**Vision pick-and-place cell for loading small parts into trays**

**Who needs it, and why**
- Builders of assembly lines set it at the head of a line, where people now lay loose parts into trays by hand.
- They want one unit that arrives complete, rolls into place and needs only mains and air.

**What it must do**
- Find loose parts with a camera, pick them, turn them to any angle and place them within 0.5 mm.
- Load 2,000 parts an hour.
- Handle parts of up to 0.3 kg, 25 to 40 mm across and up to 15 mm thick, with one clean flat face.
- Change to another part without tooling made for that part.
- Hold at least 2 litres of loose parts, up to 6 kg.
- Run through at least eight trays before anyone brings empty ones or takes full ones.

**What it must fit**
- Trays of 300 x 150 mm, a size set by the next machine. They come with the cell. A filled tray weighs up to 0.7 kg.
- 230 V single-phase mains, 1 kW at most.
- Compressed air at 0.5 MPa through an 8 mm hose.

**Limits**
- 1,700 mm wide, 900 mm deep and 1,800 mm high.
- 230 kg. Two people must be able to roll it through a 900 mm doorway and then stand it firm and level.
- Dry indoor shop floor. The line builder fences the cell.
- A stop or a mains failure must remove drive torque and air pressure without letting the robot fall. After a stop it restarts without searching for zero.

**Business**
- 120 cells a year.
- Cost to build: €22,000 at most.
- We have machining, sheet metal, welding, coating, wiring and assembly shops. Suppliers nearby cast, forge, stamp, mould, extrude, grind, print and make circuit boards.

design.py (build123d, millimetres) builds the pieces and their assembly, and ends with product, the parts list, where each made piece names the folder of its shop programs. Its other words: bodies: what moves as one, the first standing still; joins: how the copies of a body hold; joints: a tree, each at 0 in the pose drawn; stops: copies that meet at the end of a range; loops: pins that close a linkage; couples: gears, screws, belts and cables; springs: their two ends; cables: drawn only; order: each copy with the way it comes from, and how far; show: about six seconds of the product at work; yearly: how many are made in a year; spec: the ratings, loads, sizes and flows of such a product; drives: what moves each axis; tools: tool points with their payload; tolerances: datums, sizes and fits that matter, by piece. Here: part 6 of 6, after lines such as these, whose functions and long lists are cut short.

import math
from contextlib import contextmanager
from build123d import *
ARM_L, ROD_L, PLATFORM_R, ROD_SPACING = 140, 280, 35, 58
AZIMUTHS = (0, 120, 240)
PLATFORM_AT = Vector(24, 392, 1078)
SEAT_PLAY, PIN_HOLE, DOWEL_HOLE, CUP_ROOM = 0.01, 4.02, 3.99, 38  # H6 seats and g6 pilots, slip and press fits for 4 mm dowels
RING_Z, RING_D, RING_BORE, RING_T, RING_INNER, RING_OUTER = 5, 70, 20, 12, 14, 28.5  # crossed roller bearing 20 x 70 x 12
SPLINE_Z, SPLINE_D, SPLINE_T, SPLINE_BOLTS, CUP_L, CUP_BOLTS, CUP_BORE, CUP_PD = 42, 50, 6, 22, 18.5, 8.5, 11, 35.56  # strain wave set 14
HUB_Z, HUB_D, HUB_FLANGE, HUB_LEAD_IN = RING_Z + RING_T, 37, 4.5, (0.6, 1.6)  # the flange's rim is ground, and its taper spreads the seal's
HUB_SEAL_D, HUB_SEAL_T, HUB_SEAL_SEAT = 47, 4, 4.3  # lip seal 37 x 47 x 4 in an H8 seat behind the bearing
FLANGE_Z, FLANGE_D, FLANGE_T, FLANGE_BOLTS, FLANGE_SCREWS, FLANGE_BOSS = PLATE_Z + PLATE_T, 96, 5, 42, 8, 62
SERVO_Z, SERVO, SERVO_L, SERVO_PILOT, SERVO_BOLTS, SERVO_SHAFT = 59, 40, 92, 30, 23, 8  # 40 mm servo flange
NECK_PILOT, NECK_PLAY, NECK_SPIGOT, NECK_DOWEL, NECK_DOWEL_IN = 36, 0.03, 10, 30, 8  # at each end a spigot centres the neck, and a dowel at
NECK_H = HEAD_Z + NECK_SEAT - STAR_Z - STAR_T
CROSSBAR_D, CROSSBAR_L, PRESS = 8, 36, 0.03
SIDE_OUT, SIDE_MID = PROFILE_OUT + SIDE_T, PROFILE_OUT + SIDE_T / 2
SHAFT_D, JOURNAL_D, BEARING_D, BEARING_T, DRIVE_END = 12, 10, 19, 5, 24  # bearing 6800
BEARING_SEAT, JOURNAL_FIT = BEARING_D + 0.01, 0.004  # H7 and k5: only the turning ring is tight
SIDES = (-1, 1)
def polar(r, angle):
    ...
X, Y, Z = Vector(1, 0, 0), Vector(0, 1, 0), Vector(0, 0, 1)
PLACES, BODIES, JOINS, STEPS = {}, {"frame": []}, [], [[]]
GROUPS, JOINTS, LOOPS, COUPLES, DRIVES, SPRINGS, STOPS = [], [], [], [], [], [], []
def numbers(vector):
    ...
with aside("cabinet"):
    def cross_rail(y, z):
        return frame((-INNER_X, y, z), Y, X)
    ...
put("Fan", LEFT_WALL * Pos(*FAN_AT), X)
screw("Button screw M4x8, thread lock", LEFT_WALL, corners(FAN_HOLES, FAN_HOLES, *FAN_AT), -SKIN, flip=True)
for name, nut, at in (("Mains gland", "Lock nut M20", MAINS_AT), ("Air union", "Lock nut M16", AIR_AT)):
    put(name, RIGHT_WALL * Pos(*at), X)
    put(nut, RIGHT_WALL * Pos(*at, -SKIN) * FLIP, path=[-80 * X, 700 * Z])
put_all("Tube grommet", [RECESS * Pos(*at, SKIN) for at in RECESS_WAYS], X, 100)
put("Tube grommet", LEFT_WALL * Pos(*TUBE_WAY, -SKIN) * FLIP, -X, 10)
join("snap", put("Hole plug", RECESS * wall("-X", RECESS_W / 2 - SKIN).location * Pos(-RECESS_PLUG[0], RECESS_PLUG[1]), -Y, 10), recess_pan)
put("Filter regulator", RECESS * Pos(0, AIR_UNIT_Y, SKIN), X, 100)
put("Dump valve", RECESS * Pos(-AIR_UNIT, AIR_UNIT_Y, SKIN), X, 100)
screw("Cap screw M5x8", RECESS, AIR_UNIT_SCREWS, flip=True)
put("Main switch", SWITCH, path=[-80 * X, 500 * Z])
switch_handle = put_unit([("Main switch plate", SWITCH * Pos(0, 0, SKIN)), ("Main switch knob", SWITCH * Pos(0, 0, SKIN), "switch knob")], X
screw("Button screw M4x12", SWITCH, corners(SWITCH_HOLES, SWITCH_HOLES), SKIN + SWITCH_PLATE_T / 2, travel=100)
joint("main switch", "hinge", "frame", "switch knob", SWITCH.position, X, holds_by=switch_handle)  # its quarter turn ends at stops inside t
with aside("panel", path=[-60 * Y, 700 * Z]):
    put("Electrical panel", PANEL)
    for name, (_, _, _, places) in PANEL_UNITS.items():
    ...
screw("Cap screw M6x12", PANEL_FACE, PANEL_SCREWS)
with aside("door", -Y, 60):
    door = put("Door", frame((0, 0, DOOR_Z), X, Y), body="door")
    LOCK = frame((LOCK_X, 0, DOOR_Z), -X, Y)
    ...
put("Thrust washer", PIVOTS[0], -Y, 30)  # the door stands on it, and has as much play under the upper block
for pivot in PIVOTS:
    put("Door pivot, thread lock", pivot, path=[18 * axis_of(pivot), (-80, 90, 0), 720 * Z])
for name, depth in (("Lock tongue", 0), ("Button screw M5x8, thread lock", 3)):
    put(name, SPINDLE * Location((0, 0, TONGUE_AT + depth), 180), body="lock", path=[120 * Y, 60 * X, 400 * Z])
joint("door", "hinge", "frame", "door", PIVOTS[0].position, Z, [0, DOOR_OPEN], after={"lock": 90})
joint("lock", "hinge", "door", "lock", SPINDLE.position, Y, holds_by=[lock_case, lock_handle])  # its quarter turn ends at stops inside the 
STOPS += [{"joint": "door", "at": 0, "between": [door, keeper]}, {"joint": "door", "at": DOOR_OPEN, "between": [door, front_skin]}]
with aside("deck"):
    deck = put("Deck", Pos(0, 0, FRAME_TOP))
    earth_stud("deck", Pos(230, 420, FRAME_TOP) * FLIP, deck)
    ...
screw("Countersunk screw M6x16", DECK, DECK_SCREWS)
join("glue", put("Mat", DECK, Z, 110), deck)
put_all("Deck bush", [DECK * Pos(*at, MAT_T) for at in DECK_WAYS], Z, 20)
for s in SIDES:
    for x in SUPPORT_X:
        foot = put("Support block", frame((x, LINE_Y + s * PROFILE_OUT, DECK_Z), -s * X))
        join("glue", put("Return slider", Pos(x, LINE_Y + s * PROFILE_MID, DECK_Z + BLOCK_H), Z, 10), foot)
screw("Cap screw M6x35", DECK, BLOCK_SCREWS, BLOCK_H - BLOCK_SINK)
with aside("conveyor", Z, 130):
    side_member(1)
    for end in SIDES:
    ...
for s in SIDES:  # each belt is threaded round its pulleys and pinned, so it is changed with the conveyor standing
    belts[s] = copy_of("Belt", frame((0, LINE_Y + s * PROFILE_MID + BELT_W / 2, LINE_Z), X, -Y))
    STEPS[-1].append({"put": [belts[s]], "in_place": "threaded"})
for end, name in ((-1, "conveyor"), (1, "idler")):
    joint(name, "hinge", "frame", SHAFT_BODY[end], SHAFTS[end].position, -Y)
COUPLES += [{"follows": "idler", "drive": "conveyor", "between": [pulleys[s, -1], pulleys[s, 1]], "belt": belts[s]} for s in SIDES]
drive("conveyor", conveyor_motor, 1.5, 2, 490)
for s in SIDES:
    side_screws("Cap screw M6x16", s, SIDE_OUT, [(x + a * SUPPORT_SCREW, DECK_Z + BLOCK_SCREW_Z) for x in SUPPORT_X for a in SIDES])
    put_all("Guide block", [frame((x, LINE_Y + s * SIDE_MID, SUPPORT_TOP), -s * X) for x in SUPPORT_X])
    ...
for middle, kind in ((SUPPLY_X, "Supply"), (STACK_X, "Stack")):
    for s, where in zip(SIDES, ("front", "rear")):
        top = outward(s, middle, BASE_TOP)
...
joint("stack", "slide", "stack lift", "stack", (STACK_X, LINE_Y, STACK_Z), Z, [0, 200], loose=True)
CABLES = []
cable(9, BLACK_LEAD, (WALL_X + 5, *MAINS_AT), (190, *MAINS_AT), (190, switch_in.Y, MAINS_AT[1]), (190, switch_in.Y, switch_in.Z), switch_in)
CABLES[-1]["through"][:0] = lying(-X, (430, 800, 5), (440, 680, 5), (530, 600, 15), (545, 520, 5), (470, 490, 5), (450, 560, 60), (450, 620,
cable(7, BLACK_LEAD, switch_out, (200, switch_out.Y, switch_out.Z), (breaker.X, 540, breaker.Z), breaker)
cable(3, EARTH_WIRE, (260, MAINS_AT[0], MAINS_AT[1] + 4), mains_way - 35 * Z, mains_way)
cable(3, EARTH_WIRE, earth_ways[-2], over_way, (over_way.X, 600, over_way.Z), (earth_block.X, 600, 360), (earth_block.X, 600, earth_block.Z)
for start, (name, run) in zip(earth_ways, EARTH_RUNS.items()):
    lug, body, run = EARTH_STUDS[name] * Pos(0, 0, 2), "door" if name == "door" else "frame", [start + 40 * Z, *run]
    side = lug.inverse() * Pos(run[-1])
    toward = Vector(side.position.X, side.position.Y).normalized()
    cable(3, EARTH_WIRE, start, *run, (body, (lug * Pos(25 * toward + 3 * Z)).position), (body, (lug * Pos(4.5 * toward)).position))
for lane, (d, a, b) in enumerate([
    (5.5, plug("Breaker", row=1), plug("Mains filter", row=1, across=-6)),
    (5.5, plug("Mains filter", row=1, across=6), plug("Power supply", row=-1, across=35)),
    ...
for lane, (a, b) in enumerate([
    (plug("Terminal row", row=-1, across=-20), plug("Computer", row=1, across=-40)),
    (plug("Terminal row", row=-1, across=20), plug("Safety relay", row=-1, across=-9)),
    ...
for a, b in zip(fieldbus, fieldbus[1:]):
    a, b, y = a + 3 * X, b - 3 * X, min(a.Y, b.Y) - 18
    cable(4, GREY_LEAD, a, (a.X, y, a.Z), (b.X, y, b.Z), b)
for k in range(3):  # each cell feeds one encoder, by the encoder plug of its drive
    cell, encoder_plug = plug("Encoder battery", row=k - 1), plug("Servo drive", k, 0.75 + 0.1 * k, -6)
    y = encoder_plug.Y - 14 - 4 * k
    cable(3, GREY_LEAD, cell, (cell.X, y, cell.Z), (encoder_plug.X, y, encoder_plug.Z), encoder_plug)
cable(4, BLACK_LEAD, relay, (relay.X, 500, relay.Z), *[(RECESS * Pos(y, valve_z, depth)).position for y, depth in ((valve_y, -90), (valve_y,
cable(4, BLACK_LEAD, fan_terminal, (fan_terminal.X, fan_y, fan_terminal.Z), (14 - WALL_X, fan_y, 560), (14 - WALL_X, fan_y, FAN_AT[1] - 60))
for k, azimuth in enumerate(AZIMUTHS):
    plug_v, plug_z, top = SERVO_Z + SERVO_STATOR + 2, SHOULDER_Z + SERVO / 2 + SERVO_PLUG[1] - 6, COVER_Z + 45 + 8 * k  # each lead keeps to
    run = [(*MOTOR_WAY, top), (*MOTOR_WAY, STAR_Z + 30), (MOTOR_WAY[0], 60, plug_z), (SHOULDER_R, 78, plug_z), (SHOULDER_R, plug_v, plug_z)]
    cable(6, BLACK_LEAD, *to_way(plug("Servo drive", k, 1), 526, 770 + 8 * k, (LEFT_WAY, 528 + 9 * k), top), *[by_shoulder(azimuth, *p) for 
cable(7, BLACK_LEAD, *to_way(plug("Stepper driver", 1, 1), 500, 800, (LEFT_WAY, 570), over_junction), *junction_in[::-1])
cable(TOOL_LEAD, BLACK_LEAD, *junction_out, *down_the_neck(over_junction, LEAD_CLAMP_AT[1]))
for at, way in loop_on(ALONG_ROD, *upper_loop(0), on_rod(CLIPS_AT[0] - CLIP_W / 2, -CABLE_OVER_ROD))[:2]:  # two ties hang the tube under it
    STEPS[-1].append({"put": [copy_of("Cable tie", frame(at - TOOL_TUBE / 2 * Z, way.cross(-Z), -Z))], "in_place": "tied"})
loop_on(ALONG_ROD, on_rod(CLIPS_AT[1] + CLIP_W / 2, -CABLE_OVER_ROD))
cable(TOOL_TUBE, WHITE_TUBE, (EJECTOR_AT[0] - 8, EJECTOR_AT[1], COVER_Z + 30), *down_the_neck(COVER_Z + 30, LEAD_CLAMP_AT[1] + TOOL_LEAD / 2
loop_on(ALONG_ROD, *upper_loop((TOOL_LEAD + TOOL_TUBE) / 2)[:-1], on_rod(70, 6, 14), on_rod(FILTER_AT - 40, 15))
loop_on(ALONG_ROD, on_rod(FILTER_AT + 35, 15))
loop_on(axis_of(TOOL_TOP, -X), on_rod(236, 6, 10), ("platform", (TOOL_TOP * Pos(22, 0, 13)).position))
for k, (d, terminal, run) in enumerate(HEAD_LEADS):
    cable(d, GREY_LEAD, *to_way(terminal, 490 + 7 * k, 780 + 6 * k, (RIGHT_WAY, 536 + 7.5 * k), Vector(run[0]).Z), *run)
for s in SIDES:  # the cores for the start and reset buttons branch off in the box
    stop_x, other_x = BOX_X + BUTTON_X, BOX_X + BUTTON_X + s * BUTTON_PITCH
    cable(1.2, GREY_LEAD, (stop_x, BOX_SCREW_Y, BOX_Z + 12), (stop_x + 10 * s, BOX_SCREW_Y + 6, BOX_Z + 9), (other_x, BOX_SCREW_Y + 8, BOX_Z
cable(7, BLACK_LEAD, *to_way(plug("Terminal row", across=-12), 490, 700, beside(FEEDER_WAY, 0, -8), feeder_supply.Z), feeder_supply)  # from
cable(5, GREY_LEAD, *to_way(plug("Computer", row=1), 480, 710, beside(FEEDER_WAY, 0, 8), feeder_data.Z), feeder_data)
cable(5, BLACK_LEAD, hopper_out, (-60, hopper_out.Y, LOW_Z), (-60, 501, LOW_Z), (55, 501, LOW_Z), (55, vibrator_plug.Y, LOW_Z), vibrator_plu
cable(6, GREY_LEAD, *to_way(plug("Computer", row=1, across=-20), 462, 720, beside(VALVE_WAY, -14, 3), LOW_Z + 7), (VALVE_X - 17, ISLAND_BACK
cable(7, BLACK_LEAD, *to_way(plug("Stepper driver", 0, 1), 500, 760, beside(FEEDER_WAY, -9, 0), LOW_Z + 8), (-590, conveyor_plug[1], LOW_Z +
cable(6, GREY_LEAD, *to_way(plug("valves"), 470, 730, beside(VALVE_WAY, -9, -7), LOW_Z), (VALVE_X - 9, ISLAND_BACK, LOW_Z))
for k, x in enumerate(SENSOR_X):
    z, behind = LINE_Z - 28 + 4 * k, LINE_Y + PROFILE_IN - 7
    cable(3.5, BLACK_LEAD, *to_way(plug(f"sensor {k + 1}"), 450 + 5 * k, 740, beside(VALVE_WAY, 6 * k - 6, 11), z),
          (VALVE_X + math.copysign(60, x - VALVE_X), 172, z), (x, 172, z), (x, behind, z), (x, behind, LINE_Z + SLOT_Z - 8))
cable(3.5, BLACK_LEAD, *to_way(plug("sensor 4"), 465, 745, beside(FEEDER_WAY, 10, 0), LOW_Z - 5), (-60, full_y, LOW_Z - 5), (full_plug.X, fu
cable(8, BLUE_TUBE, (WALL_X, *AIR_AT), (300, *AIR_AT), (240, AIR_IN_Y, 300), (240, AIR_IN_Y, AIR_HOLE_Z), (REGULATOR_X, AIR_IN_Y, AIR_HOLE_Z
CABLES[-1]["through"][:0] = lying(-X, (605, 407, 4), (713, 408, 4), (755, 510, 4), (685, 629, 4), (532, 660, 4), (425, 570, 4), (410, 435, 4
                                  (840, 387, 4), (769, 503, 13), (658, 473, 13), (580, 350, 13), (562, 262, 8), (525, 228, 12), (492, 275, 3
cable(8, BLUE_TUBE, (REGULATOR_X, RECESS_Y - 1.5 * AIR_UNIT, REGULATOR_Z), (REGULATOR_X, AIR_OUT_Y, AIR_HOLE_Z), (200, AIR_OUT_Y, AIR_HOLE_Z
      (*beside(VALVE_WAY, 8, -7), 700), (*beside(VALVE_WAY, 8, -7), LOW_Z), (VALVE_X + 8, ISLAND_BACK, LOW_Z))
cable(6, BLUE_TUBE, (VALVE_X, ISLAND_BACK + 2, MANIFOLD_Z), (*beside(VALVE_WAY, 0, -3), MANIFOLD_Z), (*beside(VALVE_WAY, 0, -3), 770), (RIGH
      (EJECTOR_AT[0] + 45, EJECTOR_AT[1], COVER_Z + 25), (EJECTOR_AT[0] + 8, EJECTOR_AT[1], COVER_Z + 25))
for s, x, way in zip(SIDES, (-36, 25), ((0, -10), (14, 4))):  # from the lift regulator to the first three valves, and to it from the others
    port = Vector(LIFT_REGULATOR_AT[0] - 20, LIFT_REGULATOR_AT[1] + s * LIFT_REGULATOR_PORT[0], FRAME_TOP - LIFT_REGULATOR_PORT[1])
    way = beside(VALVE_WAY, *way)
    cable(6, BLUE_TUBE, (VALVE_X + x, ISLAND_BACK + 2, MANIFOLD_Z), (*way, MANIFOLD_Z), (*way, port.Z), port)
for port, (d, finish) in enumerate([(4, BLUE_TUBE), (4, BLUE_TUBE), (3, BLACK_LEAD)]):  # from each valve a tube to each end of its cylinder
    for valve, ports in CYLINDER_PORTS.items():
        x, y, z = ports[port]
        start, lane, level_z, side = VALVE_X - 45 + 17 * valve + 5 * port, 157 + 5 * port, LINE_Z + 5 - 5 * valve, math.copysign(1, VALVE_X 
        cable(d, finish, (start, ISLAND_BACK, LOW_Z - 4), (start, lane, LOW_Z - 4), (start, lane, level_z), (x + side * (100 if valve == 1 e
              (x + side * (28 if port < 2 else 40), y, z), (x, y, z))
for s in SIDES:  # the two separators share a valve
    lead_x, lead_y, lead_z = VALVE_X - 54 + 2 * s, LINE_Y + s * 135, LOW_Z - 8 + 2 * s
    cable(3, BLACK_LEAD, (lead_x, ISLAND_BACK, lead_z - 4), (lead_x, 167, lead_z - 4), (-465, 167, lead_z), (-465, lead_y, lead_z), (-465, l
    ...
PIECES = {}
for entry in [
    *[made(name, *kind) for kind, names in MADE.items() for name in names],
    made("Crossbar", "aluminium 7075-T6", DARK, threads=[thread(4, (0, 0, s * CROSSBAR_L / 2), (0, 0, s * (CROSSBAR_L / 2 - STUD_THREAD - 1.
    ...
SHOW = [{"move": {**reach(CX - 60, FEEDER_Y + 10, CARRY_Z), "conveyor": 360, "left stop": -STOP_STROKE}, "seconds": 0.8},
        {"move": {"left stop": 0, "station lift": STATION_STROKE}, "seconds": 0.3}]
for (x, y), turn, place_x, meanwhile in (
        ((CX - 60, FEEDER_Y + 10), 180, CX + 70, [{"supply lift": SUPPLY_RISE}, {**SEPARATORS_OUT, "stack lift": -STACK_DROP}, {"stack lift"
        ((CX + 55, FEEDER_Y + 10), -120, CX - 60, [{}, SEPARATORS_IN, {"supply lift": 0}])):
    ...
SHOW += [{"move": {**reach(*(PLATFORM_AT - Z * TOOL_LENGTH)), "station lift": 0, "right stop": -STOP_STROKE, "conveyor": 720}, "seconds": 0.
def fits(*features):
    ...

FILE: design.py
TOLERANCES = {
    "Crossbar": fits((((CROSSBAR_D + PRESS) / 2, 0, 0), "js6")),
    "Upper arm": fits(((ARM_L, 0, 0), "H7", 0.05)),
    "Platform": fits(*[((*polar(PLATFORM_R, a), 0), "H7") for a in AZIMUTHS]),
    # The seats and pilots that centre the reducer, and the seal's seat
    "Drive plate": fits((((RING_D + SEAT_PLAY) / 2, 0, HUB_Z - 1), "js6", 0.02), (((SPLINE_D + SEAT_PLAY) / 2, 0, SPLINE_Z + 1), "js6", 0.02), ((HUB_SEAL_D / 2, 0, HUB_Z + 2), "H8")),
    "Output hub": fits((((RING_BORE - SEAT_PLAY) / 2, 0, -1), "js6"), (((CUP_BORE - SEAT_PLAY) / 2, 0, SPLINE_Z - CUP_L - HUB_Z + 1), "js6")),
    "Motor flange": fits(((SPLINE_D / 2 + SEAT_PLAY, 0, 3), "js6"), ((SERVO_PILOT / 2 + SEAT_PLAY, 0, SERVO_Z - FLANGE_Z - 2), "js6")),
    "Neck": fits(*[(((NECK_PILOT - NECK_PLAY) / 2, 0, z), "js7") for z in (-NECK_SPIGOT / 2, NECK_H + NECK_SPIGOT / 2)]),
    **{f"{kind} shaft": fits(*[(((JOURNAL_D + JOURNAL_FIT) / 2, 0, s * SIDE_MID), "js6") for s in SIDES]) for kind in ("Drive", "Idler")},
}

product = {
    "name": "Vision pick and place cell with a delta robot",
    "yearly": 120,
    "pieces": PIECES,
    "bodies": BODIES,
    "joins": JOINS,
    "joints": JOINTS,
    "loops": LOOPS,
    "couples": COUPLES,
    "stops": STOPS,
    "springs": SPRINGS,
    "drives": DRIVES,
    "tools": [{"on": cup, "at": numbers(PLATFORM_AT - Z * TOOL_LENGTH), "payload_kg": 0.3}],
    "cables": CABLES,
    "tolerances": TOLERANCES,
    "order": GROUPS + STEPS[0],
    "show": SHOW,
    "spec": {"size": [1510, 785, 1595], "grams": 203000,
             "volts": 230, "watts": 1000, "mates": [["Monitor housing-1", "VESA 75"]],
             "flows": [{"of": "air", "bar": 0.6, "in": numbers(PLATFORM_AT - Z * (TOOL_LENGTH - 4)), "out": numbers((TOOL_TOP * Pos(13, 0, 13)).position), "bore": 2}]},
}
